**Background**

Shops and their warehouses move mixed stock by lorry, across loading bays, through store rooms and onto the shop floor. They need a nesting roll cage trolley: a wheeled cage closed on three sides, with an open front, a bottom deck and one shelf. Empty cages wait in narrow back corridors and travel back by lorry, so the space they take up matters as much as what they carry.

**Goals**

- Carry 500 kg spread over the bottom deck, or the same total with up to 75 kg of it on the shelf, even if that lies on the shelf's front half.
- Take trays of 600 x 400 mm on both levels. The bottom deck is at most 270 mm above the floor.
- Keep in any carton whose smallest side is 200 mm. A 50 N push anywhere on the back or sides leaves no lasting bend.
- Ten empty cages stand in a row no longer than 3.2 m.
- One person readies a cage for storage or for loading without tools, up to five times a day. Hand forces stay below 70 N, or 25 N where the user stoops.
- Staff can reset the shelf height with hand tools.
- One person steers the cage, and parks it with foot brakes.

**Constraints**

- Passes a doorway 850 mm wide and 2.0 m high in every state; at most 1.0 m long overall.
- Empty mass at most 60 kg.
- Wet yards and bays, -30 to +80 °C.
- 3,000 a year, as middle-priced trade equipment.
- The maker is a tube and wire welding shop. Its zinc plating tank takes pieces up to 1.5 m long, and there is no money for large press tools.

## Design

**What the brief fixes**

The load is 500 kg in all, with up to 75 kg of it on the shelf. The row length governs the layout. With a cage 896 mm long over its pedals, ten in 3.2 m leave (3,200 - 896) / 9 = 256 mm for each further cage.

**A chassis that enters its neighbour**

1. **Tapered A-frame.** Parallel legs can't enter a cage of the same width. Legs 25 mm wide that spread at 7.5° clear each other by 3 mm at a pitch of 216 mm. At 5° the pitch would be at least 287 mm, and the row about 3.5 m. At 10° the narrower nose would push the castors in from 172 to about 138 mm off centre, and cost stability.

2. **One bent tube, 50 x 25 x 2.5 mm.** Half of 500 kg at the middle of one leg, over about 0.7 m, gives 2,450 x 0.7 / 4 = 429 N m. On about 4,100 mm³ that is 105 MPa, against 235 for S235.

3. **High rear bridge.** A low cross member would block the next nose. The bridge's underside is at 224 mm and the frame's top at 200. Folded aprons on the 5 mm corner brackets stop square on the tail flanges of the cage ahead, so the tapers never wedge.

4. **Wheels of 125 mm, fixed behind and swivelling in front.** Fixed rear wheels keep a pushed cage straight; four swivels would let it drift. Wheels of 160 mm would raise the deck's rails from 237 to 272 mm, over the limit. With the castors trailing rearward, the front pair takes 58 % of 559 kg, or 163 kg each against a rating of 200.

**Clearing the space above the nose**

5. **Bottom deck hinged at the rear.** A fixed deck would strike the next cage's bridge, and a loose one gets lost. Lowered, its three 6 x 25 mm bars lie on the A-frame and two pads stand on its front corners, so the hinge carries little. The rear bar has the longest clear span, 553 mm. Even 1,400 N spread along it gives 1,400 x 0.553 / 8 = 97 N m on 625 mm³, or 155 MPa in S355.

6. **Two springs under that deck.** It weighs 6.2 kg, centred 0.36 m from its pivot: 22 N m, or 30 N at the front edge, too much for a stooping user. The springs give 6.8 N m and leave 21 N. The shelf has lighter bars, needs 22 N and has no springs.

7. **Side gates that swing inward.** Outward they would sweep 640 mm on each side, which a corridor has no room for. Each stands on a catch plate and turns in a plastic clamp 1.32 m higher. If one gate took the whole front load of the shelf, the clamp would see 640 x 0.49 / 1.32 = 240 N.

8. **Holding the gates without separate bolts.** A heel under each gate drops 5 mm into a notch when the gate is open, and behind an edge when it is folded. A lift of 7 mm frees it. Pointed pegs under the deck also enter slotted lugs on the gates, so lowering the deck locks them. The points find their slots from 20 mm to either side.

9. **Shelf on two headed pins.** Its rear turns on a rod and its front rests on the gates. The pin heads rise 7 mm inside the shelf's rails and stop the gates spreading by more than 13 mm. Plates and rest strips at 740, 998 and 1,256 mm give three levels. Spring steel claws on the rear wall hold the raised decks, except the bottom one when the shelf is on its lowest level.

**Tube, wire and zinc**

10. **Uprights and walls.** Hairpins, gates and rear wall are 22 mm tube, with a 1.5 mm wall, or 1.2 in the rear wall to keep weight low and forward. The mesh is 6 mm wire in two layers that touch at every crossing, as resistance welding needs. The outer wires are bent in pairs as U's, which saves loose pieces.

11. **Two zinc processes.** Chassis, gates and rear wall are longer than the 1.5 m tank, so they are hot-dip galvanised after welding, with vents and drains in the tubes. The decks and the steel bar on the castor plate fit the tank. Pivot holes in dipped plates are 11.5 mm for the 10 mm rods; those in the decks are 10.5.

**How the pieces are made**

- A-frame, hairpins, wall, gate and deck frames: sawn and bent, one bend radius in each piece.
- Brackets, castor plate, catch plates, fork plates, heels and pegs: laser cut, then folded where needed, so they need no press tools.
- Shelf plates, label plates, rest strips and lugs: blanked from strip with small tools.
- Rails, bars, stays and collars: sawn stock. Gate feet: turned.
- Clamps: moulded in PA6-GF30. One shape serves the wall and the gate hinges, eight to a cage, so 24,000 a year repay the mould. Clamp blocks and spring arbors are PA6.
- Springs: coiled wire. Claws: formed from spring strip. Support pins: cold headed.
- Mesh wires and pivot rods: cut from stock, then bent or tapped where needed.

**Bought**

Braked castors with M12 stems, rear wheels with bearings, M6 and M8 screws and bolts, lock nuts, washers, semi-tubular rivets and printed stickers.

**Order of assembly**

1. Weld uprights, rear wall, gates and decks in their own jigs.
2. Weld the chassis, then the uprights to it.
3. Galvanise chassis, wall and gates; plate the decks and the steel bar.
4. Fit rear wheels and castors, then screw the steel bar to the castor plate.
5. Bolt in the rear wall and rivet its clamps.
6. Stand the gates in their catch plates and rivet the upper clamps.
7. Place springs and arbors, bring in the bottom deck upright, where the springs are wound by only 30°, and push its rod through.
8. Fit the support pins, shelf, spacers and rod.
9. Rivet on the claws, and put a sticker on each label plate.

**Check against the brief**

- 500 kg, 75 kg of it on the shelf: the members worked above hold by calculation. With the 75 kg on the shelf's front half, even 450 N spread along its front 3 x 15 mm bar gives 450 x 0.61 / 8 = 34.3 N m on 112.5 mm³, or 305 MPa in S355. The castor plate, and the rest strips and wires that the pins twist with about 320 N each, have still to be worked out; the whole cage is to be tested.
- Trays 600 mm wide: met. There are 610 mm between the deck rails and about 660 between the hinge clamps; the wires run 702 mm deep for the 400 mm side. The pin heads stand 576 mm apart just under the shelf, so at the middle level stacks below must end under 969 mm.
- Deck height: met, 237 mm at the rails, of 270 allowed.
- Cartons of 200 mm: met; no opening in the back or sides is wider than 151 mm.
- 50 N on the mesh: to be tested. The gate mesh is soft, an estimated 12 mm for 100 N, and heavy leaning goods need a strap, which isn't drawn yet.
- Ten in a row: met, 896 + 9 x 216 = 2,840 mm, under 3,200.
- Hand forces: to be tested. Before friction, the decks need 21 and 22 N, close to the limit of 25, and a gate 55 N (5.6 kg lifted). Five foldings a day: endurance to be tested.
- Shelf height: met, three levels with hand tools. On the lowest, the raised shelf stops the bottom deck at about 91°. Its claw catches it only from 93°, so the deck's springs must hold it up, and a jolt could drop it on a stooping user. That need is missed: a claw 23 mm longer would catch the deck from 90.9°, but on that level it would hook the shelf too, and how one person then frees both claws has still to be worked out.
- Steering and brakes: to be tested.
- Doorway: met. The opening is 850 x 2,000 mm. Width is 744 mm over the screw heads. Height is 1,770 mm, and 1,986 with the shelf raised on its top level.
- Length: met, 896 mm with the pedals forward; the limit is 1,000.
- Mass: to be weighed. The estimate is 56 to 59 kg with zinc, 6 of them in the steel bar, too near the limit of 60 to rely on. If the cage weighs more, its plates must be lightened, not the bar.
- Wet, cold and heat: zinc and polyamide suit the wet; clamp impact at -30 °C and loaded wheels at +80 °C to be tested.
- Price: not costed; pieces, zinc and labour at 3,000 a year have to be priced before release.

Three more dangers remain. The rear axle lies 52 mm ahead of the rear wall, so a folded cage tips backward easily. Without ballast it would do so at an estimated 50 N pulled at 1.4 m, below the 70 N a hand may use. A 6 kg steel bar, 70 x 35 x 312 mm, is therefore screwed to the castor plate, 0.69 m ahead of the axle: 50 + 6 x 9.81 x 0.69 / 1.4 = 79 N. Pulled at its top rail, 1.75 m up, it still tips at 79 x 1.4 / 1.75 = 63 N. This stays open: the axle must move back, or a lower grip must draw the hand, and the model has neither. The cage should still be pushed, or pulled low down. Loaded to the top, the cage tips sideways at an estimated 12° when its castors are swung inward. A sticker on each label plate, not drawn in the model, tells users to keep heavy goods low: with the centre of mass at 0.7 m instead of 1.0, it tips at about 17°. Both loads are to be tilt-tested. The unsprung shelf releases 16 J if dropped from upright, and may bend its pins' seats slightly. The rest strips, and the wires that carry them, must be strong enough to take this without a lasting bend. That need is missed: the force of the blow, and the strips and wires that stand it, have still to be worked out and then drop-tested. The model that follows has neither these nor a longer claw yet, and they hold up its release.

design.py (build123d, millimetres) builds the pieces and their assembly, and ends with product, the parts list, where each made piece names the folder of its shop programs. Its other words: bodies: what moves as one, the first standing still; joins: how the copies of a body hold; joints: a tree, each at 0 in the pose drawn; stops: copies that meet at the end of a range; followers: pushed along until they touch; rolls: how it runs on the floor; springs: their two ends; order: each copy with the way it comes from, and how far; show: about six seconds of the product at work; set: formed after fitting; along: threaded on before the wire is fixed; limbs: a latch, tab or flap that bends as part of its piece; carries: the load of its use; yearly: how many are made in a year; spec: the ratings, loads, sizes and flows of such a product. Part 1 of 2:

FILE: design.py
"""Three-sided nesting roll cage with A-frame, folding base and shelf, and two side gates."""
from math import acos, asin, atan2, cos, degrees, hypot, radians, sin, sqrt, tan

from build123d import *


SIDES = (-1, 1)  # left, right
UP = (Align.CENTER, Align.CENTER, Align.MIN)

# Stock
tube_d, tube_wall, tube_bend = 22, 1.5, 50
wire_d = 6
sheet_t, sheet_corner = 3, 3
m6_hole, m8_hole, drain_d = 6.6, 9, 10
# The decks are electroplated. Chassis, wall and gates are too tall for the tank, so they are vented and hot-dip galvanised

# Hairpin uprights
side_x = 350
post_back, post_front, post_foot, post_top = 392, 268, 150, 1750
post_span = post_back - post_front
post_y = (post_back + post_front) / 2
tie_levels = (514, 1430)
label_t, label_h, label_z = 1.5, 115, 1610
plate_x = side_x + tube_d / 2  # inner face of the shelf plates and corner brackets
plate_t, plate_w, plate_above, plate_below = 2, 130, 20, 60

# Clamps
clamp_pitch, clamp_h, clamp_w, clamp_gap, clamp_corner, clamp_draft = 30, 36, 31, 22.5, 6, 0.5
clamp_tail = 12
block_t, block_wall, block_play = 7.5, 2.5, 0.4  # lies between the two tubes and closes the bearing
rivet_d, rivet_hole = 5, 5.4
wall_clamp_levels, gate_clamp_z = (388, 910, 1517), 1530

# Mesh: two layers that touch in the middle plane of the frame
set_down = 0.04  # welded wires sink into each other
layer = (wire_d - set_down) / 2
nest = sqrt(((tube_d + wire_d) / 2) ** 2 - layer ** 2)  # tube centre to a wire that lies along it
bow_bend = 9

# Rear wall
wall_x = side_x - clamp_pitch
wall_foot, wall_bolt_z, wall_rail_z, wall_top = 225, 240, 265, 1747
wall_tube_wall = 1.2  # a light wall and a heavy nose steady the folded cage
wall_pitch = 103
wall_levels = [523 + 305 * i for i in range(4)]
cope = 5  # a coped end stops so far from the axis of its mate

# Spring claws on the wall's left stile hold the raised base and shelf, measured from the stile; a thumb presses them inward
claw_levels = (870, 1385)
claw_t, claw_w, claw_bend, claw_foot = 0.8, 20, 3.2, 9
claw_slant, claw_gap, claw_reach, claw_barb = 15, 1, 45, 11.5
claw_ramp, claw_lead, claw_open = 30, 25, 9.5

# Gates, measured forward from the hinge
hinge_skew = 6  # the hinge clamps point inward, so that the gates run 3 clear of the brackets
gate_x = side_x - clamp_pitch * sin(radians(hinge_skew))
hinge_y = post_front - clamp_pitch * cos(radians(hinge_skew))
gate_depth, gate_low, gate_top = 640, 228, 1759
gate_wires = [165 + 155 * i for i in range(3)]
gate_levels = (681, 915, 1183, 1437)
gate_swings = (94.4, -88.3)  # the first gate folds onto the raised base, the second onto the first
collar_d, collar_wall, collar_h = 27, 2, 12
collar_play = (collar_d - tube_d) / 2 - collar_wall  # it slides on freely, and is welded where it touches
gate_lift = 7  # until the collar meets the block in the clamp
collar_z = gate_clamp_z - (clamp_h + block_play) / 2 - block_wall - gate_lift - collar_h
foot_h, foot_bore, foot_pin_d, foot_pin_l, foot_chamfer = 47, 13, 17, 28, 1
# A heel under each gate drops into its catch plate when the gate is open, and again when it is folded; lifting frees it
catch_t, catch_hole, catch_hub, catch_back, catch_in, catch_corner = 6, 18, 25, 17, 50, 8
heel_t, heel_drop, heel_play, heel_clear, fold_catch = 8, 5, 1, 2, 85
strip_w = 30
rest_start, rest_end = gate_wires[-1] - wire_d / 2, gate_depth - nest - wire_d / 2
rest_hole = 492
pin_d, pin_l = 12, 55
pin_head_d, pin_head_h, pin_key = 26, 4, 5  # hooks the rail of the shelf, so that the gates can't spread
tap_d, tap_depth, screw_l = 6, 10, 10
# The pointed pegs of the base find the slots in the gates' lugs from 20 to either side
lock_at, lock_x = 525, 298
lug_t, lug_w, lug_reach, lug_h, lug_z, lug_slot = 4, 38, 60, 30, 204, (44, 22)
peg_t, peg_w, peg_shank, peg_l, peg_tip = 5, 40, 26, 50, 4  # the shank stays in the lug when a loaded gate sags
peg_back = 2  # behind the middle of its slot, since its point swings in from the front

# Decks, measured forward from the pivot
deck_tube, deck_wall, deck_corner, deck_bend = 20, 1.5, 3, 60
deck_x, deck_front, deck_tail = 315, 720, 14
deck_inside = 2 * deck_x - deck_tube
deck_wire_d, deck_pitch, deck_bows = 4.5, 30, 9
deck_bow_bend = 7  # the wires are bent in pairs behind the front rail
bar_top = -deck_wire_d / 2
bar_places = [165 + 175 * i for i in range(3)]
base_bar, shelf_bar = (6, 25), (3, 15)  # on edge; the base bars reach down to bear on the A-frame
pad_section, pad_l, pad_x = (6, 25), 30, 210  # two pads behind the base's front rail stand on the nose
hinge_d, hinge_wall = 16, 2
rod_d, rod_hole, rod_dipped_hole, rod_float, rod_chamfer = 10, 10.5, 11.5, 0.5, 1
spacer_d, spacer_l, spacer_wall, spacer_rib, spacer_ribs, spacer_draft = 32, 35, 2.5, 2, 6, 1
washer_d, washer_t = 18, 1.6
base_y, shelf_y = 325, 358
base_fold, shelf_fold = 93.3, 90.7
shelf_levels = [740 + 258 * i for i in range(3)]
shelf_z = shelf_levels[1]
rest_drop = (deck_tube + pin_d) / 2
spring_wire, spring_r, spring_pitch, spring_turns, spring_bend = 3.5, 19.5, 3.8, 7, 7
spring_x, spring_arm, spring_hook, spring_seat = 356, 55, 12, 1.5
spring_wound = 120  # degrees with the base down: the pair gives 6.8 N m there, at 860 MPa, and 1.5 N m upright
anchor_drop = 48

# Chassis
frame_w, frame_h, frame_wall, frame_corner, frame_bend = 25, 50, 2.5, 4, 50  # bent on a mandrel, so the corners have no dent
frame_low = 150
frame_top = frame_low + frame_h
base_z = frame_top + base_bar[1] - bar_top
catch_top = frame_top + catch_t
nose_y, tail_y, leg_x, taper = -416, 411, 322, 7.5  # the legs spread right to their ends, so nested cages don't wedge
nose_hole_x, nose_hole_d = 134, 8
castor_h, castor_x, castor_y, castor_hole = 155, 172, -358, 13  # hole for the M12 castor stem
floor_t, floor_bend, flange_y, floor_drain = 6, 8, -288, 40  # the drains lie behind the castor stems, clear of the ballast
ballast_w, ballast_h, ballast_l, ballast_y = 70, 35, 312, -347  # 6 kg, so that a folded cage doesn't tip backward at a light pull
ballast_hole, ballast_tap, ballast_screw_l = 100, 12, 16
bridge_w, bridge_h, bridge_wall, bridge_y, bridge_z = 20, 30, 1.5, 367, 239
bracket_t, bracket_bend = 5, 10
outer_x = plate_x + bracket_t
cheek_top, cheek_low, cheek_knee, tab_y, tab_low, lobe_r = 272, 140, 115, 198, 207, 18
apron_y = 205  # in a nest the aprons stop square on the tail flanges ahead, at a pitch of 216
apron_start, tail_start = apron_y + bracket_bend, tail_y - bracket_bend
catch_reach = hinge_y - apron_y + bracket_t
fork_x, fork_front = 315, 290  # the inner cheeks stand under the legs, clear of a nested cage
axle_y, stay_y, stay_z, stay_d, stay_wall = 340, 383, 133, 14, 2.5
bolt_l = 65

# Wheels and castors
wheel_r, tyre_w, rim_r, hub_w, hub_r, sleeve_d = 62.5, 32, 50, 44, 15, 12
wheel_x = (fork_x + plate_x) / 2
trail, crown_d, crown_z, stem_d, stem_l = 42, 62, 144, 12, 25
pedal_y, pedal_z, pedal_travel, castor_turn = -54, 134, 17, -7


def frame_x(y):
    """Middle of the A-frame's spreading leg at y."""
    return leg_x - (tail_y - y) * tan(radians(taper))


def bent_line(corners, radius):
    with BuildLine() as line:
        FilletPolyline(*corners, radius=radius)
    return line.wire()


def bow_path(width, height, radius=bow_bend):
    """A wire U with its ends on z = 0."""
    return bent_line([(-width / 2, 0, 0), (-width / 2, 0, height), (width / 2, 0, height), (width / 2, 0, 0)], radius)


def ring(d, wall=0):
    with BuildSketch() as section:
        Circle(d / 2)
        if wall:
            Circle(d / 2 - wall, mode=Mode.SUBTRACT)
    return section.sketch


def box_section(w, h, wall, r):
    with BuildSketch() as section:
        RectangleRounded(w, h, r)
        RectangleRounded(w - 2 * wall, h - 2 * wall, r - wall, mode=Mode.SUBTRACT)
    return section.sketch


def bent(path, section, holes=(), across=None):
    with BuildPart() as part:
        with BuildSketch(Plane(path @ 0, x_dir=across, z_dir=path % 0)):
            add(section)
        sweep(path=path)
        for at, along, d, depth in holes:
            with Locations(Plane(at, z_dir=along)):
                Cylinder(d / 2, depth, align=UP, mode=Mode.SUBTRACT)
    return part.part


def straight(section, length, holes=()):
    """A length of stock along z, about its middle."""
    return bent(Edge.make_line((0, 0, -length / 2), (0, 0, length / 2)), section, holes, (1, 0, 0))


# ---- Chassis

def a_frame_path():
    nose = nose_y + frame_w / 2
    half = [(leg_x, tail_y), (frame_x(nose), nose)]
    return bent_line([(-x, y) for x, y in half] + half[::-1], frame_bend)


a_frame_holes = [((s * nose_hole_x, nose_y, 0), (0, 1, 0), nose_hole_d, 3 * frame_wall) for s in SIDES]


def make_a_frame():
    return bent(a_frame_path(), box_section(frame_h, frame_w, frame_wall, frame_corner), a_frame_holes, (0, 0, 1))


floor_end = flange_y - floor_t - floor_bend
leg_half = hypot(1, tan(radians(taper))) * frame_w / 2
floor_half = frame_x(floor_end) - leg_half


def castor_plate_floor():
    front = nose_y + frame_w
    half = [(floor_half, floor_end), (frame_x(front) - leg_half, front)]
    with BuildSketch() as floor:
        Polygon(*[(-x, y) for x, y in half], *half[::-1], align=None)
        fillet(floor.vertices().group_by(Axis.Y)[0], frame_bend - frame_w / 2)
        with Locations(*[(s * castor_x, castor_y) for s in SIDES]):
            Circle(castor_hole / 2, mode=Mode.SUBTRACT)
        with Locations(*[(s * castor_x, castor_y + floor_drain) for s in SIDES]):
            Circle(drain_d / 2, mode=Mode.SUBTRACT)
        with Locations(*[(s * ballast_hole, ballast_y) for s in SIDES]):
            Circle(m6_hole / 2, mode=Mode.SUBTRACT)
    return floor.sketch


def flange_section(t, r, reach):
    """A square bend that starts at the origin along +x and turns to +y; reach is from the outer face."""
    with BuildSketch() as section:
        with Locations((0, r + t)):
            Circle(r + t)
            Circle(r, mode=Mode.SUBTRACT)
        Rectangle(r + t, r + t, align=Align.MIN, mode=Mode.INTERSECT)
        with Locations((r, r + t)):
            Rectangle(t, reach - r - t, align=Align.MIN)
    return section.sketch


def make_castor_plate():
    with BuildPart() as plate:
        extrude(castor_plate_floor(), floor_t)
        with BuildSketch(Plane.YZ):  # the flange is the front cross member
            with Locations((floor_end, 0)):
                add(flange_section(floor_t, floor_bend, frame_top - castor_h))
        extrude(amount=floor_half, both=True)
    return plate.part


ballast_holes = [((0, -ballast_h / 2, s * ballast_hole), (0, 1, 0), tap_d, ballast_tap) for s in SIDES]


def make_ballast_bar():
    return flat_bar(ballast_w, ballast_h, ballast_l, ballast_holes)


def fork_outline(corners, holes):
    """A cheek in y and z: its corners from the rear round to the front, and the lobe for the axle below."""
    with BuildSketch() as cheek:
        with BuildLine():
            Polyline((tail_start, cheek_knee), *corners, (axle_y - lobe_r, cheek_low), (axle_y - lobe_r, wheel_r - lobe_r),
                     (axle_y + lobe_r, wheel_r - lobe_r), close=True)
        make_face()
        fillet(cheek.vertices().group_by(Axis.Y)[0], lobe_r - 1)
        fillet([v for v in cheek.vertices() if v.Y > cheek_knee - 1 and v.X != apron_start], sheet_corner)
        for y, z, d in [(axle_y, wheel_r, m8_hole), (stay_y, stay_z, m8_hole), *holes]:
            with Locations((y, z)):
                Circle(d / 2, mode=Mode.SUBTRACT)
    return cheek.sketch


apron_reach = outer_x - frame_x(apron_y) - leg_half
tail_reach = outer_x - leg_x


def bracket_cheek():
    """The tab in front of the hinge guards the gate's foot, and is welded to the catch plate."""
    with BuildSketch() as cheek:
        add(fork_outline(
            [(tail_start, cheek_top), (tab_y, cheek_top), (tab_y, tab_low), (apron_start, tab_low), (apron_start, cheek_low)],
            [(base_y, base_z, rod_dipped_hole), (base_y, base_z - anchor_drop, m6_hole), (post_back, wall_bolt_z, m6_hole)]))
        with Locations((apron_start, (frame_top + tab_low) / 2)):  # bend relief
            Circle((tab_low - frame_top) / 2, mode=Mode.SUBTRACT)
    return cheek.sketch


def make_left_bracket():
    with BuildPart() as bracket:
        with BuildSketch(Plane.YZ):
            add(bracket_cheek())
        extrude(amount=bracket_t)
        with BuildSketch(Plane((0, apron_start, cheek_low), x_dir=(0, -1, 0), z_dir=(0, 0, 1))):
            add(flange_section(bracket_t, bracket_bend, apron_reach))
        extrude(amount=frame_top - cheek_low)
        with BuildSketch(Plane((0, tail_start, frame_top), x_dir=(0, 1, 0), z_dir=(0, 0, -1))):
            add(flange_section(bracket_t, bracket_bend, tail_reach))
        extrude(amount=frame_h)
    return bracket.part


def make_right_bracket():
    return mirror(make_left_bracket(), Plane.YZ)


def flat(outline, t=sheet_t):
    with BuildPart() as plate:
        extrude(outline, t, dir=(0, 0, 1))
    return plate.part


def fork_cheek():
    return fork_outline([(tail_start, frame_low), (fork_front, frame_low), (fork_front, cheek_low)], [])


def make_fork_plate():
    return flat(fork_cheek())


bridge_holes = [((0, -bridge_h / 2, s * deck_x), (0, 1, 0), drain_d, 3 * bridge_wall) for s in SIDES]


def make_bridge():
    return straight(box_section(bridge_w, bridge_h, bridge_wall, frame_corner), 2 * plate_x, bridge_holes)


def catch_outline():
    """About the hinge of the left gate; the right one is turned over"""
    cheek, tab = gate_x - plate_x, apron_start - hinge_y
    with BuildSketch() as outline:
        Polygon((cheek, catch_back), (cheek, tab), (cheek - bracket_t, tab), (cheek - bracket_t, -catch_reach),
                (catch_in, -catch_reach), (catch_in, catch_back), align=None)
        fillet(outline.vertices().group_by(Axis.Y)[0], catch_corner)
        for angle, width in ((0, heel_t + heel_play), (fold_catch, catch_in)):
            with Locations(Rot(0, 0, angle) * Pos(-(heel_t + heel_play) / 2, -catch_hub)):
                Rectangle(width, catch_in, align=(Align.MIN, Align.MAX), mode=Mode.SUBTRACT)
        Circle(catch_hole / 2, mode=Mode.SUBTRACT)
    return outline.sketch


def make_catch_plate():
    return flat(catch_outline(), catch_t)


def make_fork_stay():
    return straight(ring(stay_d, stay_wall), plate_x - fork_x)


# ---- Uprights

def hairpin_path():
    r = post_span / 2
    with BuildLine(Plane.YZ) as line:
        Line((r, post_foot), (r, post_top - r))
        CenterArc((0, post_top - r), r, 0, 180)
        Line((-r, post_top - r), (-r, post_foot))
    return line.wire()


# Both legs are drilled, so that one hairpin, turned round, serves either side
hairpin_holes = [((-tube_d / 2, s * post_span / 2, wall_bolt_z), (1, 0, 0), m6_hole, tube_d) for s in SIDES]
hairpin_holes += [(Vector(0, s * post_span / 2, gate_clamp_z) - way * tube_d / 2, way, rivet_hole, tube_d)
                  for s in SIDES for way in [Vector(1, 0, 0).rotate(Axis.Z, -s * hinge_skew)]]
hairpin_holes += [((0, 0, post_top + tube_d / 2), (0, 0, -1), drain_d, 3 * tube_wall)]


def make_hairpin():
    return bent(hairpin_path(), ring(tube_d, tube_wall), hairpin_holes)


def make_tie():
    return straight(ring(wire_d), post_span - tube_d)


def plate_outline(w, h, r, holes):
    with BuildSketch() as outline:
        RectangleRounded(w, h, r)
        for x, y, d in holes:
            with Locations((x, y)):
                Circle(d / 2, mode=Mode.SUBTRACT)
    return outline.sketch


plate_drop = (plate_below - plate_above) / 2
label_plate = (post_span - tube_d, label_h, sheet_corner, [])
shelf_plate = (plate_w, plate_above + plate_below, sheet_corner,
               [(shelf_y - post_y, plate_drop, rod_dipped_hole), (shelf_y - post_y, plate_drop - anchor_drop, m6_hole)])


def make_label_plate():
    return flat(plate_outline(*label_plate), label_t)


def make_shelf_plate():
    return flat(plate_outline(*shelf_plate), plate_t)


def make_clamp():
    """A U of glass-filled polyamide round one tube (at the origin), riveted through the other."""
    wall = (clamp_w - clamp_gap) / 2
    with BuildPart() as clamp:
        with BuildSketch() as section:
            with Locations((-clamp_w / 2, 0)):
                Rectangle(clamp_w / 2 + clamp_pitch + clamp_tail, clamp_w, align=(Align.MIN, Align.CENTER))
            fillet(section.vertices().group_by(Axis.X)[0], clamp_corner)
            RectangleRounded(clamp_gap, clamp_gap, clamp_corner - wall, mode=Mode.SUBTRACT)
            with Locations((clamp_pitch / 4, 0)):  # the legs close on the riveted tube
                Rectangle(2 * clamp_pitch, tube_d, align=(Align.MIN, Align.CENTER), mode=Mode.SUBTRACT)
        extrude(amount=clamp_h / 2, taper=clamp_draft)
        mirror(about=Plane.XY)
        with Locations(Plane.XZ * Pos(clamp_pitch, 0)):
            Hole(rivet_hole / 2)
    return clamp.part


def make_clamp_block():
    """Its lips lie above and below the legs of the clamp"""
    width, height = tube_d - block_play, clamp_h + block_play
    window = (width - 3 * block_wall) / 2
    with BuildPart() as block:
        with BuildSketch():
            Rectangle(width, height)
            with GridLocations(0, height + block_wall, 1, 2):
                Rectangle(clamp_w, block_wall)
            with GridLocations(window + block_wall, 0, 2, 1):
                RectangleRounded(window, height, block_wall / 2, mode=Mode.SUBTRACT)
        extrude(amount=block_t / 2, taper=spacer_draft)
        mirror(about=Plane.XY)
    return block.part


# ---- Rear wall

def wall_frame_path():
    return bent_line([(-wall_x, 0, wall_foot), (-wall_x, 0, wall_top), (wall_x, 0, wall_top), (wall_x, 0, wall_foot)], tube_bend)


wall_frame_holes = [((s * wall_x, -tube_d / 2, z), (0, 1, 0), rivet_hole, tube_d) for s in SIDES for z in wall_clamp_levels]
wall_frame_holes += [((s * wall_x - tube_d / 2, 0, wall_bolt_z), (1, 0, 0), m6_hole, tube_d) for s in SIDES]
wall_frame_holes += [((-wall_x, -tube_d / 2, z), (0, 1, 0), rivet_hole, tube_d) for z in claw_levels]
wall_frame_holes += [((s * (wall_x - 2 * tube_bend), 0, wall_top + tube_d / 2), (0, 0, -1), drain_d, 3 * tube_wall) for s in SIDES]  # vents


def make_wall_frame():
    return bent(wall_frame_path(), ring(tube_d, wall_tube_wall), wall_frame_holes)


wall_rail_holes = [((0, -tube_d / 2, s * wall_x), (0, 1, 0), tube_d, tube_d) for s in SIDES]
wall_rail_holes += [((0, -tube_d / 2, s * 2.5 * wall_pitch), (0, 1, 0), drain_d, 3 * tube_wall) for s in SIDES]


def make_wall_rail():
    return straight(ring(tube_d, wall_tube_wall), 2 * (wall_x - cope), wall_rail_holes)


wall_wire_z = wall_rail_z + tube_d / 2
wall_bow = (4 * wall_pitch, wall_top - nest - wall_wire_z)
wall_cross_bow = (wall_levels[-1] - wall_levels[0], 2 * wall_x - tube_d / 2 - nest)


def make_wall_bow():
    return bent(bow_path(*wall_bow), ring(wire_d))


def make_wall_wire():
    return straight(ring(wire_d), wall_bow[1] - wire_d / 2)


def make_wall_cross_bow():
    return bent(bow_path(*wall_cross_bow), ring(wire_d))


def make_wall_cross_wire():
    return straight(ring(wire_d), wall_cross_bow[1] - wire_d / 2)


def make_wall_spacer():
    return straight(ring(stay_d, stay_wall), clamp_pitch - tube_d)


claw_back = (tube_d + claw_t) / 2


def claw_path():
    """From its foot behind the stile, along the inside of the deck's rail, to the barb and its lead-in."""
    side = wall_x - deck_inside / 2 + claw_gap + claw_t / 2
    heel = Vector(claw_back * tan(radians(45 - claw_slant / 2)), claw_back)
    knee = Vector(side, claw_back - (side - heel.X) / tan(radians(claw_slant)))
    barb = Vector(side - claw_barb, -claw_reach)
    return bent_line([(-claw_foot, claw_back), heel, knee, (side, -claw_reach), barb,
                      barb + Vector(0, -claw_lead).rotate(Axis.Z, claw_ramp)], claw_bend + claw_t / 2)


def make_claw():
    path = claw_path()
    with BuildPart() as claw:
        with BuildSketch(Plane(path @ 0, x_dir=(0, 0, 1), z_dir=path % 0)):
            Rectangle(claw_w, claw_t)
        sweep(path=path)
        fillet([e for e in claw.edges() for end in (path @ 0, path @ 1) if e.center() - end in (Vector(0, 0, s * claw_w / 2) for s in SIDES)], sheet_corner)
        with Locations(Plane.XZ.offset(-claw_back)):
            Cylinder(rivet_hole / 2, 2 * claw_t, mode=Mode.SUBTRACT)
    return claw.part


# ---- Gates

def gate_frame_path():
    return bent_line([(0, 0, catch_top + foot_h), (0, 0, gate_top), (0, -gate_depth, gate_top),
                      (0, -gate_depth, gate_low), (0, -cope, gate_low)], tube_bend)


gate_frame_holes = [((0, 0, gate_low - tube_d / 2), (0, 0, 1), tube_d, tube_d),
                    ((0, -3 * tube_d, gate_low - tube_d / 2), (0, 0, 1), drain_d, 3 * tube_wall),  # drain
                    ((0, 2 * tube_bend - gate_depth, gate_top + tube_d / 2), (0, 0, -1), drain_d, 3 * tube_wall)]  # vent


def make_gate_frame():
    return bent(gate_frame_path(), ring(tube_d, tube_wall), gate_frame_holes)


def make_gate_foot():
    """Closes the frame's corner and turns in the catch plate"""
    with BuildPart() as foot:
        Cylinder(tube_d / 2, foot_h, align=UP)
        with Locations((0, 0, -foot_pin_l)):
            Cylinder(foot_pin_d / 2, foot_pin_l, align=UP)
        chamfer(foot.edges().sort_by(Axis.Z)[0], foot_chamfer)
        Hole(foot_bore / 2)
    return foot.part


def heel_outline():
    """In y and z: it fills the corner between foot and rail, and its tooth reaches down into the catch plate"""
    root, step, top = -tube_d / 2, -catch_hub - heel_clear, gate_low - tube_d / 2
    with BuildSketch() as outline:
        Polygon((root, top), (-catch_reach, top), (-catch_reach, catch_top - heel_drop), (step, catch_top - heel_drop),
                (step, catch_top + heel_clear), (root, catch_top + heel_clear), align=None)
    return outline.sketch


def make_gate_heel():
    return flat(heel_outline(), heel_t)

def make_collar():
    return straight(ring(collar_d, collar_wall), collar_h)


gate_wire_z = gate_low + tube_d / 2
gate_bow = (gate_wires[-1] - gate_wires[0], gate_top - nest - gate_wire_z)
gate_cross_bow = (gate_levels[-1] - gate_levels[0], gate_depth - tube_d / 2 - nest)


def make_gate_bow():
    return bent(bow_path(*gate_bow), ring(wire_d))


def make_gate_wire():
    return straight(ring(wire_d), gate_bow[1] - wire_d / 2)


def make_gate_cross_bow():
    return bent(bow_path(*gate_cross_bow), ring(wire_d))


def make_gate_cross_wire():
    return straight(ring(wire_d), gate_cross_bow[1] - wire_d / 2)


rest_y = (rest_start + rest_end) / 2
rest = (rest_end - rest_start, strip_w, sheet_corner, [(rest_y - rest_hole, 0, m6_hole)])
lug_x = gate_x - tube_d / 2 - 2 * lug_t  # where its bend starts


def make_rest():
    return flat(plate_outline(*rest))

def make_lock_lug():
    """An angle on the inside of the rail. It hangs so low that it passes under the other gate"""
    with BuildPart() as lug:
        with BuildSketch(Plane.XZ):
            add(flange_section(lug_t, lug_t, lug_h))
            Rectangle(lug_reach, lug_t, align=(Align.MAX, Align.MIN))
        extrude(amount=lug_w / 2, both=True)
        fillet(lug.edges().filter_by(Axis.Z).group_by(Axis.X)[0] + lug.edges().filter_by(Axis.X).group_by(Axis.Z)[-1], sheet_corner)
        with BuildSketch():
            with Locations((lock_x - lug_x, 0)):
                RectangleRounded(*lug_slot, sheet_corner)
        extrude(amount=lug_t, mode=Mode.SUBTRACT)
    return lug.part


def make_support_pin():
    with BuildPart() as pin:
        Cylinder(pin_d / 2, pin_l, align=UP)
        with Locations((0, 0, pin_l)):
            Cylinder(pin_head_d / 2, pin_head_h, align=UP)
        Cylinder(tap_d / 2, tap_depth, align=UP, mode=Mode.SUBTRACT)
        with BuildSketch(Plane.XY.offset(pin_l)):  # for a hexagon key
            RegularPolygon(pin_key / 2, 6, major_radius=False)
        extrude(amount=pin_head_h, mode=Mode.SUBTRACT)
    return pin.part


# ---- Decks

def deck_frame_path():
    return bent_line([(-deck_x, deck_tail), (-deck_x, -deck_front), (deck_x, -deck_front), (deck_x, deck_tail)], deck_bend)


deck_frame_holes = [((s * deck_x - deck_tube / 2, 0, 0), (1, 0, 0), rod_hole, deck_tube) for s in SIDES]
deck_frame_holes += [(Vector(s * (deck_x - deck_bend), deck_bend - deck_front) + out * (deck_bend + deck_tube / 2), -out, drain_d, 3 * deck_wall)
                     for s in SIDES for out in [Vector(s, -1).normalized()]]


def make_deck_frame():
    return bent(deck_frame_path(), box_section(deck_tube, deck_tube, deck_wall, deck_corner), deck_frame_holes, (1, 0, 0))


def make_hinge_tube():
    """Butts between the side rails, which bear on the rod; its own bore is clear of it."""
    return straight(ring(hinge_d, hinge_wall), deck_inside)


def flat_bar(t, h, length=deck_inside, holes=()):
    with BuildSketch() as section:
        Rectangle(t, h)
    return straight(section.sketch, length, holes)


def make_base_bar():
    return flat_bar(*base_bar)


def make_shelf_bar():
    return flat_bar(*shelf_bar)


def make_base_pad():
    return flat_bar(*pad_section, pad_l)


bow_xs = [deck_pitch * (2 * i + 1 - deck_bows) for i in range(deck_bows)]
edge_x = deck_pitch * (deck_bows + 0.5)
wire_l = deck_front - (deck_tube + hinge_d) / 2
deck_bow = (deck_pitch, wire_l - deck_wire_d / 2, deck_bow_bend)
inner_bend = deck_bend - deck_tube / 2
edge_mitre = degrees(asin((edge_x - deck_x + deck_bend) / inner_bend))
edge_wire_l = wire_l - inner_bend * (1 - cos(radians(edge_mitre)))


def make_deck_bow():
    return bent(bow_path(*deck_bow), ring(deck_wire_d))


def make_edge_wire():
    """Ends on the slant, in the frame's corner."""
    with BuildPart() as wire:
        extrude(ring(deck_wire_d), edge_wire_l + deck_wire_d)
        split(bisect_by=Plane.XY.offset(edge_wire_l).rotated((0, edge_mitre, 0)), keep=Keep.BOTTOM)
    return wire.part


def peg_outline():
    half = [(peg_w / 2, 0), (peg_w / 2, -peg_shank), (peg_tip / 2, -peg_l)]
    with BuildSketch() as outline:
        Polygon(*[(-x, y) for x, y in half], *half[::-1], align=None)
        fillet(outline.vertices().sort_by(Axis.Y)[:4], sheet_corner)
    return outline.sketch


def make_lock_peg():
    return flat(peg_outline(), peg_t)


base_rod_half, shelf_rod_half = outer_x + rod_float, plate_x + plate_t + rod_float


def rod_holes(half):
    return [((0, 0, s * half), (0, 0, -s), tap_d, tap_depth) for s in SIDES]


def pivot_rod(half):
    with BuildPart() as rod:
        add(straight(ring(rod_d), 2 * half, rod_holes(half)))
        chamfer(rod.edges().filter_by(GeomType.CIRCLE).group_by(SortBy.RADIUS)[-1], rod_chamfer)
    return rod.part


def make_base_rod():
    return pivot_rod(base_rod_half)


def make_shelf_rod():
    return pivot_rod(shelf_rod_half)


def make_shelf_spacer():
    return straight(ring(hinge_d, hinge_wall), spacer_l)


def make_spacer():
    """Centres the base on its rod, and is the arbor of a spring."""
    with BuildPart() as spacer:
        with BuildSketch() as section:
            add(ring(spacer_d, spacer_wall))
            add(ring(rod_hole + 2 * spacer_wall, spacer_wall))
            with PolarLocations((spacer_d + rod_hole) / 4, spacer_ribs):
                Rectangle((spacer_d - rod_hole) / 2 - spacer_wall, spacer_rib)
            fillet([v for v in section.vertices() if rod_hole / 2 + 1 < hypot(v.X, v.Y) < spacer_d / 2 - 1], spacer_rib / 2)
        extrude(amount=spacer_l / 2, taper=spacer_draft)
        mirror(about=Plane.XY)
    return spacer.part


def spring_path(side):
    """From the hook in the bracket, round the coils, to the hook under the base; z is the pivot axis, x is up."""
    fixed = Vector(-anchor_drop, side * spring_seat)
    moving = Vector(-(deck_tube + spring_wire) / 2, -side * spring_arm)
    start = degrees(atan2(fixed.Y, fixed.X) - side * acos(spring_r / fixed.length))
    end = degrees(atan2(moving.Y, moving.X) + side * acos(spring_r / moving.length))
    height = spring_pitch * (spring_turns + side * (start - end) % 360 / 360)
    coil = Edge.make_helix(spring_pitch, height, spring_r, lefthand=side > 0).rotate(Axis.Z, start)
    with BuildLine() as line:
        FilletPolyline(fixed + (0, 0, -spring_hook), fixed, coil @ 0, radius=spring_bend)
        add(coil)
        FilletPolyline(coil @ 1, moving + (0, 0, height), moving + (0, 0, height + 2 * spring_hook), radius=spring_bend)
    return line.wire()


def make_left_spring():
    return bent(spring_path(-1), ring(spring_wire))


def make_right_spring():
    return bent(spring_path(1), ring(spring_wire))


# ---- Bought parts

def make_tyre():
    """Grey rubber tread."""
    with BuildPart() as tyre:
        Cylinder(wheel_r, tyre_w)
        fillet(tyre.edges().filter_by(GeomType.CIRCLE), 8)
        Hole(rim_r)
    return tyre.part


def make_wheel():
    """Polyamide centre with its thread guards."""
    half = [(sleeve_d / 2 + 0.1, hub_w / 2), (hub_r, hub_w / 2), (rim_r, tyre_w / 2)]
    with BuildPart() as wheel:
        with BuildSketch(Plane.XZ):
            Polygon(*[(r, -z) for r, z in half], *half[::-1], align=None)
        revolve()
    return wheel.part


def make_wheel_sleeve():
    """Axle sleeve for an M8 bolt, with a spacer at each end."""
    with BuildPart() as sleeve:
        Cylinder(sleeve_d / 2 + 3, plate_x - fork_x)
        Cylinder(sleeve_d, hub_w + 0.4, mode=Mode.SUBTRACT)
        Cylinder(sleeve_d / 2, plate_x - fork_x)
        Hole(4.1)
    return sleeve.part


def make_castor_head():
    with BuildPart() as head:
        with Locations((0, 0, crown_z + 0.2)):
            Cylinder(crown_d / 2, castor_h - crown_z - 0.2, align=UP)
        fillet(head.edges().sort_by(Axis.Z)[-1], 4)
        with Locations((0, 0, crown_z - 14)):
            Cylinder(stem_d / 2, castor_h + stem_l - crown_z + 14, align=UP)  # M12 stem
            Cylinder(stem_d, 3.8, align=UP)
    return head.part


fork_in, fork_out = hub_w / 2 + 0.2, hub_w / 2 + 3


def make_castor_fork():
    """With its axle bolt and the rivet of the pedal."""
    with BuildPart() as fork:
        with BuildSketch(Plane.YZ) as side:
            Polygon((-trail - 13, wheel_r - 13), (-trail + 9, wheel_r - 13), (20, crown_z - 34), (20, crown_z - 2),
                    (pedal_y - 6, crown_z - 2), align=None)
            fillet(side.vertices().group_by(Axis.Y)[0], 10)
        extrude(amount=fork_out, both=True)
        with Locations((0, 0, wheel_r)):
            Box(2 * fork_in, 4 * wheel_r, 4 * wheel_r, mode=Mode.SUBTRACT)
        with Locations((0, 0, crown_z - 10)):
            Cylinder(crown_d / 2, 10, align=UP)
            Cylinder(stem_d / 2 + 0.1, 10, align=UP, mode=Mode.SUBTRACT)
        with BuildSketch(Plane.YZ):
            with Locations((-trail, wheel_r)):
                Circle(sleeve_d / 2)
            with Locations((pedal_y, pedal_z)):
                Circle(3)
        extrude(amount=fork_out + 3, both=True)
        with BuildSketch(Plane.YZ.offset(fork_out), Plane.YZ.offset(-fork_out - 6)):
            with Locations((-trail, wheel_r)):
                RegularPolygon(6.5, 6, major_radius=False)
        extrude(amount=6)
    return fork.part


def make_castor_pedal():
    """About its pivot; the tongue in its window is the brake shoe."""
    half = fork_out + 2.3
    with BuildPart() as pedal:
        with BuildSketch(Plane.YZ):
            Polygon((8, 12), (-10, 12), (-58, -16), (-65, -12), (-66, -14), (-56, -23), (-6, -26), (8, -6), align=None)
        extrude(amount=half, both=True)
        with BuildSketch(Plane.YZ):
            Polygon((9, 10), (-9.5, 10), (-57.5, -18), (-57.5, -30), (9, -30), align=None)
        extrude(amount=half - 2, both=True, mode=Mode.SUBTRACT)
        with BuildSketch(Plane.XY.offset(-20)):
            with Locations((0, -40)):
                Rectangle(24, 22)
            with Locations((0, -27)):
                Ellipse(17, 9)
        extrude(amount=40, mode=Mode.SUBTRACT)
        with BuildSketch(Plane.YZ):
            Polygon((-53, -14), (-27, -1), (-20, -9), (-21.5, -10.5), (-27.5, -3.5), (-53, -16), align=None)
        extrude(amount=10, both=True)
        with Locations(Plane.YZ):
            Hole(3.1)
    return pedal.part


def make_bolt(d, flats, head_h, length):
    """ISO 4017."""
    with BuildPart() as bolt:
        with BuildSketch():
            RegularPolygon(flats / 2, 6, major_radius=False)
        extrude(amount=head_h)
        with Locations((0, 0, -length)):
            Cylinder(d / 2, length, align=UP)
    return bolt.part


def make_lock_nut(d, flats, hex_h, height):
    """ISO 7040."""
    with BuildPart() as nut:
        with BuildSketch():
            RegularPolygon(flats / 2, 6, major_radius=False)
        extrude(amount=hex_h)
        Cylinder(0.45 * flats, height, align=UP)
        Hole(d / 2)
    return nut.part


def make_washer():
    """ISO 7093 M6."""
    return flat(ring(washer_d, (washer_d - 6.4) / 2), washer_t)


def make_rivet(grip):
    """DIN 6791, as set: only its hollow end is rolled over, so tube and clamp aren't crushed."""
    r, head_r, head_h, bore_r, bore_l, roll = rivet_d / 2, 4.75, 1.6, 1.75, 2, 2.5
    with BuildPart() as rivet:
        with BuildSketch(Plane.XZ):
            with BuildLine():
                RadiusArc((0, head_h), (head_r, 0), 2 * rivet_d)
                Polyline((head_r, 0), (r, 0), (r, -grip), (bore_r + roll, -grip))
                RadiusArc((bore_r + roll, -grip), (bore_r, -grip), roll / 2)
                Polyline((bore_r, -grip), (bore_r, bore_l - grip), (0, bore_l - grip), (0, head_h))
            make_face()
        revolve()
    return rivet.part


def across(x, y, z, way=1):
    """Lays a piece's z along x (way 1) or -x (way -1), and its y upward."""
    return Location(Plane((x, y, z), x_dir=(0, way, 0), z_dir=(way, 0, 0)))


def along(x, y, z):
    """Lays a piece's z along -y."""
    return Pos(x, y, z) * Rot(90, 0, 0)


fork_bolts = [(axle_y, wheel_r), (stay_y, stay_z)]
pivots = [(base_y, base_z), (shelf_y, shelf_z)]
rod_ends = [(s, half, y, z) for half, (y, z) in zip((base_rod_half, shelf_rod_half), pivots) for s in SIDES]
clamps = [Pos(s * side_x, post_back, z) * Rot(0, 0, 90 + 90 * s) for s in SIDES for z in wall_clamp_levels]
clamps += [Pos(s * gate_x, hinge_y, gate_clamp_z) * Rot(0, 0, 90 - s * hinge_skew) for s in SIDES]
rivet_sides = [-1] * 3 + [1] * 3 + [1, -1]  # the heads face forward on the wall, and outward on the hinges
shelf_rest_z = shelf_z - rest_drop
castors = [Pos(s * castor_x, castor_y, 0) * Rot(0, 0, castor_turn) for s in SIDES]

if __name__ == "__main__":
    hairpin, clamp, spacer, deck_frame, gate_frame = make_hairpin(), make_clamp(), make_spacer(), make_deck_frame(), make_gate_frame()
    block, wire_pair, tyre, wheel, screw = make_clamp_block(), make_deck_bow(), make_tyre(), make_wheel(), make_bolt(6, 10, 4, screw_l)
    assembly = Compound(children=[
        Pos(0, 0, frame_low + frame_h / 2) * make_a_frame(),  # A-frame-1
        Pos(0, 0, castor_h) * make_castor_plate(),  # Castor plate-1
        across(0, ballast_y, castor_h + floor_t + ballast_h / 2) * make_ballast_bar(),  # Ballast bar-1
        *[Pos(s * ballast_hole, ballast_y, castor_h) * Rot(180, 0, 0) * make_bolt(6, 10, 4, ballast_screw_l) for s in SIDES],  # Ballast screw, thread lock
        Pos(-outer_x, 0, 0) * make_left_bracket(),  # Left bracket-1
        Pos(outer_x, 0, 0) * make_right_bracket(),  # Right bracket-1
        *[across(x, 0, 0) * make_fork_plate() for x in (-fork_x, fork_x - sheet_t)],  # Fork plate
        across(0, bridge_y, bridge_z) * make_bridge(),  # Bridge-1
        Pos(-gate_x, hinge_y, frame_top) * make_catch_plate(),  # Catch plate-1
        Pos(gate_x, hinge_y, catch_top) * Rot(0, 180, 0) * make_catch_plate(),  # Catch plate-2
        *[Pos(s * side_x, post_y, 0) * Rot(0, 0, 90 + 90 * s) * hairpin for s in SIDES],  # Hairpin
        *[along(s * side_x, post_y, z) * make_tie() for s in SIDES for z in tie_levels],  # Tie
        *[across(s * side_x - label_t / 2, post_y, label_z) * make_label_plate() for s in SIDES],  # Label plate
        *[across(x, post_y, z - plate_drop) * make_shelf_plate() for x in (-plate_x - plate_t, plate_x) for z in shelf_levels],  # Shelf plate
        Pos(0, post_back, 0) * make_wall_frame(),  # Wall frame-1
        across(0, post_back, wall_rail_z) * make_wall_rail(),  # Wall rail-1
        Pos(0, post_back - layer, wall_wire_z) * make_wall_bow(),  # Wall bow-1
        *[Pos(i * wall_pitch, post_back - layer, wall_wire_z + (wall_bow[1] - wire_d / 2) / 2) * make_wall_wire() for i in (-1, 0, 1)],  # Wall wire
        Pos(tube_d / 2 - wall_x, post_back + layer, wall_levels[0] + wall_cross_bow[0] / 2) * Rot(0, 90, 0) * make_wall_cross_bow(),  # Wall cross bow-1
        *[across(tube_d / 2 - wall_x + (wall_cross_bow[1] - wire_d / 2) / 2, post_back + layer, z) * make_wall_cross_wire() for z in wall_levels[1:3]],  # Wall cross wire
        *[across(s * (side_x + wall_x) / 2, post_back, wall_bolt_z) * make_wall_spacer() for s in SIDES],  # Wall spacer
        *[across(s * outer_x, post_back, wall_bolt_z, s) * make_bolt(6, 10, 4, bolt_l) for s in SIDES],  # Wall bolt
        *[across(s * (wall_x - tube_d / 2), post_back, wall_bolt_z, -s) * make_lock_nut(6, 10, 5.2, 7) for s in SIDES],  # Wall nut
        *[place * clamp for place in clamps],  # Clamp
        *[place * across(clamp_pitch - (tube_d + block_t) / 2, 0, 0) * block for place in clamps],  # Clamp block
        *[place * Pos(clamp_pitch, s * clamp_w / 2) * Rot(-90 * s, 0, 0) * make_rivet(clamp_w) for place, s in zip(clamps, rivet_sides)],  # Rivet
        *[Pos(-wall_x, post_back, z) * make_claw() for z in claw_levels],  # Claw
        *[Pos(-wall_x, post_back + tube_d / 2 + claw_t, z) * Rot(-90, 0, 0) * make_rivet(tube_d + claw_t) for z in claw_levels],  # Claw rivet
        *[Pos(s * gate_x, hinge_y, 0) * gate_frame for s in SIDES],  # Gate frame
        *[Pos(s * gate_x, hinge_y, catch_top) * make_gate_foot() for s in SIDES],  # Gate foot
        *[across(s * gate_x - heel_t / 2, hinge_y, 0) * make_gate_heel() for s in SIDES],  # Gate heel
        *[Pos(s * gate_x, hinge_y + collar_play, collar_z + collar_h / 2) * make_collar() for s in SIDES],  # Collar
        *[Pos(s * (gate_x - layer), hinge_y - gate_wires[1], gate_wire_z) * Rot(0, 0, 90) * make_gate_bow() for s in SIDES],  # Gate bow
        *[Pos(s * (gate_x - layer), hinge_y - gate_wires[1], gate_wire_z + (gate_bow[1] - wire_d / 2) / 2) * make_gate_wire() for s in SIDES],  # Gate wire
        *[along(s * (gate_x + layer), hinge_y - tube_d / 2, gate_levels[0] + gate_cross_bow[0] / 2) * Rot(0, 0, 90) * make_gate_cross_bow() for s in SIDES],  # Gate cross bow
        *[along(s * (gate_x + layer), hinge_y - tube_d / 2 - (gate_cross_bow[1] - wire_d / 2) / 2, z) * make_gate_cross_wire() for s in SIDES for z in gate_levels[1:3]],  # Gate cross wire
        *[across(x, hinge_y - rest_y, z - rest_drop) * make_rest() for x in (-gate_x - sheet_t, gate_x) for z in shelf_levels],  # Rest
        *[Pos(s * lug_x, hinge_y - lock_at, lug_z) * Rot(0, 0, 90 - 90 * s) * make_lock_lug() for s in SIDES],  # Lock lug
        *[across(s * gate_x, hinge_y - rest_hole, shelf_rest_z, -s) * make_support_pin() for s in SIDES],  # Support pin
        *[across(s * (gate_x + sheet_t), hinge_y - rest_hole, shelf_rest_z, s) * screw for s in SIDES],  # Screw, thread lock
        *[Pos(0, y, z) * deck_frame for y, z in pivots],  # Deck frame
        *[across(0, y, z) * make_hinge_tube() for y, z in pivots],  # Hinge tube
        *[across(0, base_y - y, base_z + bar_top - base_bar[1] / 2) * make_base_bar() for y in bar_places],  # Base bar
        *[across(0, shelf_y - y, shelf_z + bar_top - shelf_bar[1] / 2) * make_shelf_bar() for y in bar_places],  # Shelf bar
        *[along(x, y - hinge_d / 2, z) * wire_pair for y, z in pivots for x in bow_xs],  # Deck bow
        *[along(s * edge_x, y - hinge_d / 2, z) * Rot(0, 0, 90 - 90 * s) * make_edge_wire() for y, z in pivots for s in SIDES],  # Edge wire
        *[along(s * lock_x, hinge_y - lock_at + peg_back + peg_t / 2, base_z - deck_tube / 2) * make_lock_peg() for s in SIDES],  # Lock peg
        *[Pos(s * pad_x, base_y - deck_front + (deck_tube + pad_section[1]) / 2, frame_top + pad_l / 2) * make_base_pad() for s in SIDES],  # Base pad
        across(0, base_y, base_z) * make_base_rod(),  # Base rod-1
        across(0, shelf_y, shelf_z) * make_shelf_rod(),  # Shelf rod-1
        *[across(s * (plate_x - spacer_l / 2), base_y, base_z) * spacer for s in SIDES],  # Spacer
        *[across(s * (plate_x - spacer_l / 2), shelf_y, shelf_z) * make_shelf_spacer() for s in SIDES],  # Shelf spacer
        Location(Plane((-spring_x, base_y, base_z), x_dir=(0, 0, 1), z_dir=(1, 0, 0))) * make_left_spring(),  # Left spring-1
        Location(Plane((spring_x, base_y, base_z), x_dir=(0, 0, 1), z_dir=(-1, 0, 0))) * make_right_spring(),  # Right spring-1
        *[across(s * half, y, z, s) * make_washer() for s, half, y, z in rod_ends],  # Washer
        *[across(s * (half + washer_t), y, z, s) * screw for s, half, y, z in rod_ends],  # Screw, thread lock
        *[across(s * wheel_x, stay_y, stay_z) * make_fork_stay() for s in SIDES],  # Fork stay
        *[across(s * wheel_x, axle_y, wheel_r) * make_wheel_sleeve() for s in SIDES],  # Wheel sleeve
        *[across(s * wheel_x, axle_y, wheel_r) * wheel for s in SIDES],  # Rear wheel
        *[across(s * wheel_x, axle_y, wheel_r) * tyre for s in SIDES],  # Rear tyre
        *[across(s * outer_x, y, z, s) * make_bolt(8, 13, 5.3, bolt_l) for s in SIDES for y, z in fork_bolts],  # Fork bolt
        *[across(s * (fork_x - sheet_t), y, z, -s) * make_lock_nut(8, 13, 6.8, 9.2) for s in SIDES for y, z in fork_bolts],  # Fork nut
        *[place * make_castor_head() for place in castors],  # Castor head
        *[place * make_castor_fork() for place in castors],  # Castor fork
        *[place * Pos(0, pedal_y, pedal_z) * make_castor_pedal() for place in castors],  # Castor pedal
        *[place * across(0, -trail, wheel_r) * wheel for place in castors],  # Castor wheel
        *[place * across(0, -trail, wheel_r) * tyre for place in castors],  # Castor tyre
        *[Pos(s * castor_x, castor_y, castor_h + floor_t) * make_lock_nut(12, 18, 10.8, 14.4) for s in SIDES],  # Castor nut
    ])


def made(*names, material="mild steel S235", finish="zinc steel"):
    return {n: {"folder": n.lower().replace(" ", "_").replace("-", "_"), "material": material, "finish": finish} for n in names}


def ids(name, count=1, group=0):
    """The copies of a piece in one of several like groups."""
    return [f"{name}-{group * count + i + 1}" for i in range(count)]


def welds(these, those):
    return [[a, b, "weld"] for a in these for b in those]

def put(copies, way=None, travel=40):
    return {"put": copies, "from": way, "travel": travel} if way else {"put": copies}


def hinge(name, on, at, axis, **more):
    return {"name": name, "type": "hinge", "on": on, "moves": name, "at": at, "axis": axis, **more}


X, Z = [1, 0, 0], [0, 0, 1]
castor_axis = castors[0].x_axis.direction
CASTOR, WHEEL = "swivel castor 125 x 32 with brake, M12 stem, 200 kg", "wheel 125 x 32 with ball bearing and sleeve, 200 kg"
bodies, joins, joints, stops, springs, limbs, followers = {"frame": []}, [], [], [], [], [], []

# MIG welds on tube, plate and wire ends; wires are resistance-welded where they cross
wall_wires, wall_cross_wires = ids("Wall wire", 3), ids("Wall cross wire", 2)
joins += welds(["A-frame-1"], ["Castor plate-1", "Left bracket-1", "Right bracket-1", *ids("Fork plate", 2)])
joins += welds(["Wall frame-1"], ["Wall rail-1", "Wall bow-1", "Wall cross bow-1", *wall_cross_wires])
joins += welds(["Wall rail-1"], ["Wall bow-1", *wall_wires]) + welds(["Wall bow-1"], wall_wires) + welds(["Wall cross bow-1"], wall_cross_wires)
joins += welds(["Wall bow-1", *wall_wires], ["Wall cross bow-1", *wall_cross_wires])
chassis = [put(["A-frame-1"]), put(["Castor plate-1"], Z, 60)]

wall = [put(["Wall frame-1"]), put(["Wall rail-1"], [0, 0, -1], 70), put(["Wall bow-1"], [0, -1, 0]), put(wall_wires, [0, -1, 0]),
        put(["Wall cross bow-1"], [0, 1, 0]), put(wall_cross_wires, [0, 1, 0])]
weldments, uprights, running_gear, walls, decks, fitments = [], [], [], [], [], []
gates_free = {"shelf": 90, "base": 93}

for i, (s, side) in enumerate(zip(SIDES, ("left", "right"))):
    n, outward, inward = i + 1, [s, 0, 0], [-s, 0, 0]
    bracket, post, gate, heel, catch = f"{side.title()} bracket-1", f"Hairpin-{n}", f"Gate frame-{n}", f"Gate heel-{n}", f"Catch plate-{n}"
    fittings = [*ids("Tie", 2, i), f"Label plate-{n}", *ids("Shelf plate", 3, i)]
    upright_wires, cross_wires = [f"Gate bow-{n}", f"Gate wire-{n}"], [f"Gate cross bow-{n}", *ids("Gate cross wire", 2, i)]
    rests = ids("Rest", 3, i)
    joins += welds([bracket], ["Bridge-1", catch, post]) + welds([post], fittings) + welds([catch], ["A-frame-1"]) + welds([heel], [gate, f"Gate foot-{n}"])
    joins += welds([gate], [f"Gate foot-{n}", f"Collar-{n}", f"Lock lug-{n}", *upright_wires, *cross_wires])
    joins += welds(upright_wires, cross_wires) + welds(upright_wires[:1], upright_wires[1:] + rests) + welds(cross_wires[:1], cross_wires[1:] + rests)
    for k, tube in ((3 * i + 1, "Wall frame-1"), (3 * i + 2, "Wall frame-1"), (3 * i + 3, "Wall frame-1"), (n + 6, post)):
        joins += [[f"Rivet-{k}", f"Clamp-{k}", "stake"], [f"Rivet-{k}", tube, "stake"]]
    bodies[f"{side} gate"] = [gate, heel, f"Gate foot-{n}", f"Collar-{n}", f"Lock lug-{n}", f"Support pin-{n}", f"Screw, thread lock-{n}",
                              *upright_wires, *cross_wires, *rests]
    bodies |= {f"{side} wheel": [f"Rear wheel-{n}", f"Rear tyre-{n}"], f"{side} swivel": [f"Castor fork-{n}"],
               f"{side} castor wheel": [f"Castor wheel-{n}", f"Castor tyre-{n}"], f"{side} brake": [f"Castor pedal-{n}"]}
    # With both decks up, a hand lifts a gate out of its notch and swings it in; its heel rides on the plate and drops behind the catch.
    # Either gate may fold first; here it is the left
    joints += [
        {"name": f"{side} gate", "type": "turn-slide", "on": "frame", "moves": f"{side} gate", "at": [s * gate_x, hinge_y, catch_top],
         "axis": Z, "range": {"slide": [0, gate_lift], "turn": sorted([0, gate_swings[i]])}, "after": dict(gates_free),
         "holds_by": [heel, catch]},
        hinge(f"{side} wheel", "frame", [s * wheel_x, axle_y, wheel_r], X),
        hinge(f"{side} swivel", "frame", [s * castor_x, castor_y, crown_z], Z),
        hinge(f"{side} castor wheel", f"{side} swivel", (castors[i] * Pos(0, -trail, wheel_r)).position, castor_axis),
        hinge(f"{side} brake", f"{side} swivel", (castors[i] * Pos(0, pedal_y, pedal_z)).position, castor_axis, range=[0, pedal_travel],
              holds_by=[f"Castor pedal-{n}", f"Castor fork-{n}"])]
    followers += [{"joint": f"{side} gate.slide", "between": [heel, catch], "toward": -1}]
    gates_free[f"{side} gate.turn"] = int(gate_swings[i])
    stops += [{"joint": f"{side} gate.slide", "at": 0, "between": [f"Gate foot-{n}", catch]},
              {"joint": f"{side} gate.slide", "at": gate_lift, "between": [f"Collar-{n}", f"Clamp block-{n + 6}"]},
              {"joint": f"{side} gate.turn", "at": gate_swings[i], "between": ["Gate frame-1", f"{('Lock peg', 'Lock lug')[i]}-2"]},
              {"joint": f"{side} brake", "at": pedal_travel, "between": [f"Castor pedal-{n}", f"Castor tyre-{n}"]}]
    weldments += [
        {"group": f"{side} upright", "steps": [put([post]), put(fittings, outward)]},
        {"group": f"{side} gate", "steps": [
            put([gate]), {"put": [f"Collar-{n}"], "path": [[0, 0, gate_wire_z + 1 - collar_z], [0, 40, 0]]},
            put([f"Gate foot-{n}"], [0, 1, 0]), put([heel, f"Lock lug-{n}"], [0, 0, -1]),
            put(upright_wires[:1], inward), put(upright_wires[1:], inward), put(cross_wires[:1], outward), put(cross_wires[1:] + rests, outward)]}]
    chassis += [put([f"Fork plate-{n}"], [0, 0, -1]), put([bracket], outward, 80), put([catch], [0, -1, 0], 70)]
    uprights += [put([f"@{side} upright"], Z, 130)]
    running_gear += [
        put([f"Fork stay-{n}"], [0, 0, -1], 100),
        put([f"Wheel sleeve-{n}", f"Rear wheel-{n}", f"Rear tyre-{n}"], [0, 0, -1], 100),
        put(ids("Fork bolt", 2, i), outward, 85), put(ids("Fork nut", 2, i), inward, 20),
        put([f"Castor {part}-{n}" for part in ("head", "fork", "pedal", "wheel", "tyre")], [0, 0, -1]), put([f"Castor nut-{n}"], Z, 50)]
    walls += [
        put([f"Wall spacer-{n}"], [0, 1, 0]), put([f"Wall bolt-{n}"], outward, 70), put([f"Wall nut-{n}"], inward, 20),
        put(ids("Clamp block", 3, i), [0, 1, 0]), put(ids("Clamp", 3, i), outward, 60), put(ids("Rivet", 3, i), [0, -1, 0]),
        put([f"@{side} gate"], Z, 80), put([f"Clamp block-{n + 6}"], list(clamps[n + 5].y_axis.direction)),
        {"put": [f"Clamp-{n + 6}"], "path": [-60 * clamps[n + 5].x_axis.direction, [40 * s, 0, 0]]},
        put([f"Rivet-{n + 6}"], list(-s * clamps[n + 5].y_axis.direction))]
    spring = f"{side.title()} spring-1"
    springs += [{"copy": spring, "from": ["frame", [s * (spring_x + spring_hook), base_y, base_z - anchor_drop]],
                 "to": ["base", [s * deck_x, base_y - spring_arm, base_z - (deck_tube + spring_wire) / 2]]}]
    decks += [{"put": [spring], "path": [[-20 * s, 0, 0], [0, 0, 60], [-80 * s, 0, 0]]}, put([f"Spacer-{n}"], inward, 70)]
    fitments += [put([f"Support pin-{n}"], inward), put([f"Screw, thread lock-{n}"], outward, 20)]

for i, (deck, (y, z), fold) in enumerate(zip(("base", "shelf"), pivots, (base_fold, shelf_fold))):
    n = i + 1
    frame, tube, bars, claw = f"Deck frame-{n}", f"Hinge tube-{n}", ids(f"{deck.title()} bar", 3), f"Claw-{n}"
    wires, below = ids("Deck bow", deck_bows, i) + ids("Edge wire", 2, i), ids("Base pad", 2) + ids("Lock peg", 2) if deck == "base" else []
    joins += welds([frame], [tube, *bars, *below]) + welds(wires, [frame, tube, *bars])
    joins += [[f"Claw rivet-{n}", held, "stake"] for held in (claw, "Wall frame-1")]
    bodies[deck] = [frame, tube, *bars, *wires, *below]
    # Weight keeps a deck down; raised, it clicks behind its claw.
    # The range is for the middle shelf level; a shelf at the lowest one stops the base at 91
    joints += [hinge(deck, "frame", [0, y, z], [-1, 0, 0], range=[0, fold], after={f"{deck} claw": claw_open}, holds_by=[claw, frame])]
    limbs += [{"name": f"{deck} claw", "of": claw, "box": [[0, -2 * claw_reach, -claw_w], [tube_d, claw_back / 2, claw_w]],
               "at": [claw_back - claw_t - wall_x, post_back + claw_back / 2, claw_levels[i]], "axis": Z, "range": [0, claw_open]}]
    weldments += [{"group": deck, "steps": [put([frame]), put([tube, *bars, *below], [0, 0, -1]), put(wires, Z)]}]
    # The base goes in upright, where its springs are wound only 30 degrees: a thumb draws each hook in front of its rail with 15 N
    decks += [{"put": ["@base"], "turn": {"at": [0, y, z], "axis": [-1, 0, 0], "angle": 90}, "path": [[0, 0, 60], [0, -800, 0]]}] if deck == "base" else [
        *fitments, {"put": ["@shelf"], "path": [[0, 0, 35], [0, -800, 0]]}, put(ids("Shelf spacer", 2), Z)]
    decks += [put([f"{deck.title()} rod-1"], [-1, 0, 0], 740)]
    for k, s in enumerate(SIDES):
        decks += [put([f"Washer-{2 * i + k + 1}"], [s, 0, 0], 10), put([f"Screw, thread lock-{2 * n + k + 1}"], [s, 0, 0], 20)]

product = {
    "name": "Nesting roll cage trolley",
    "yearly": 3000,
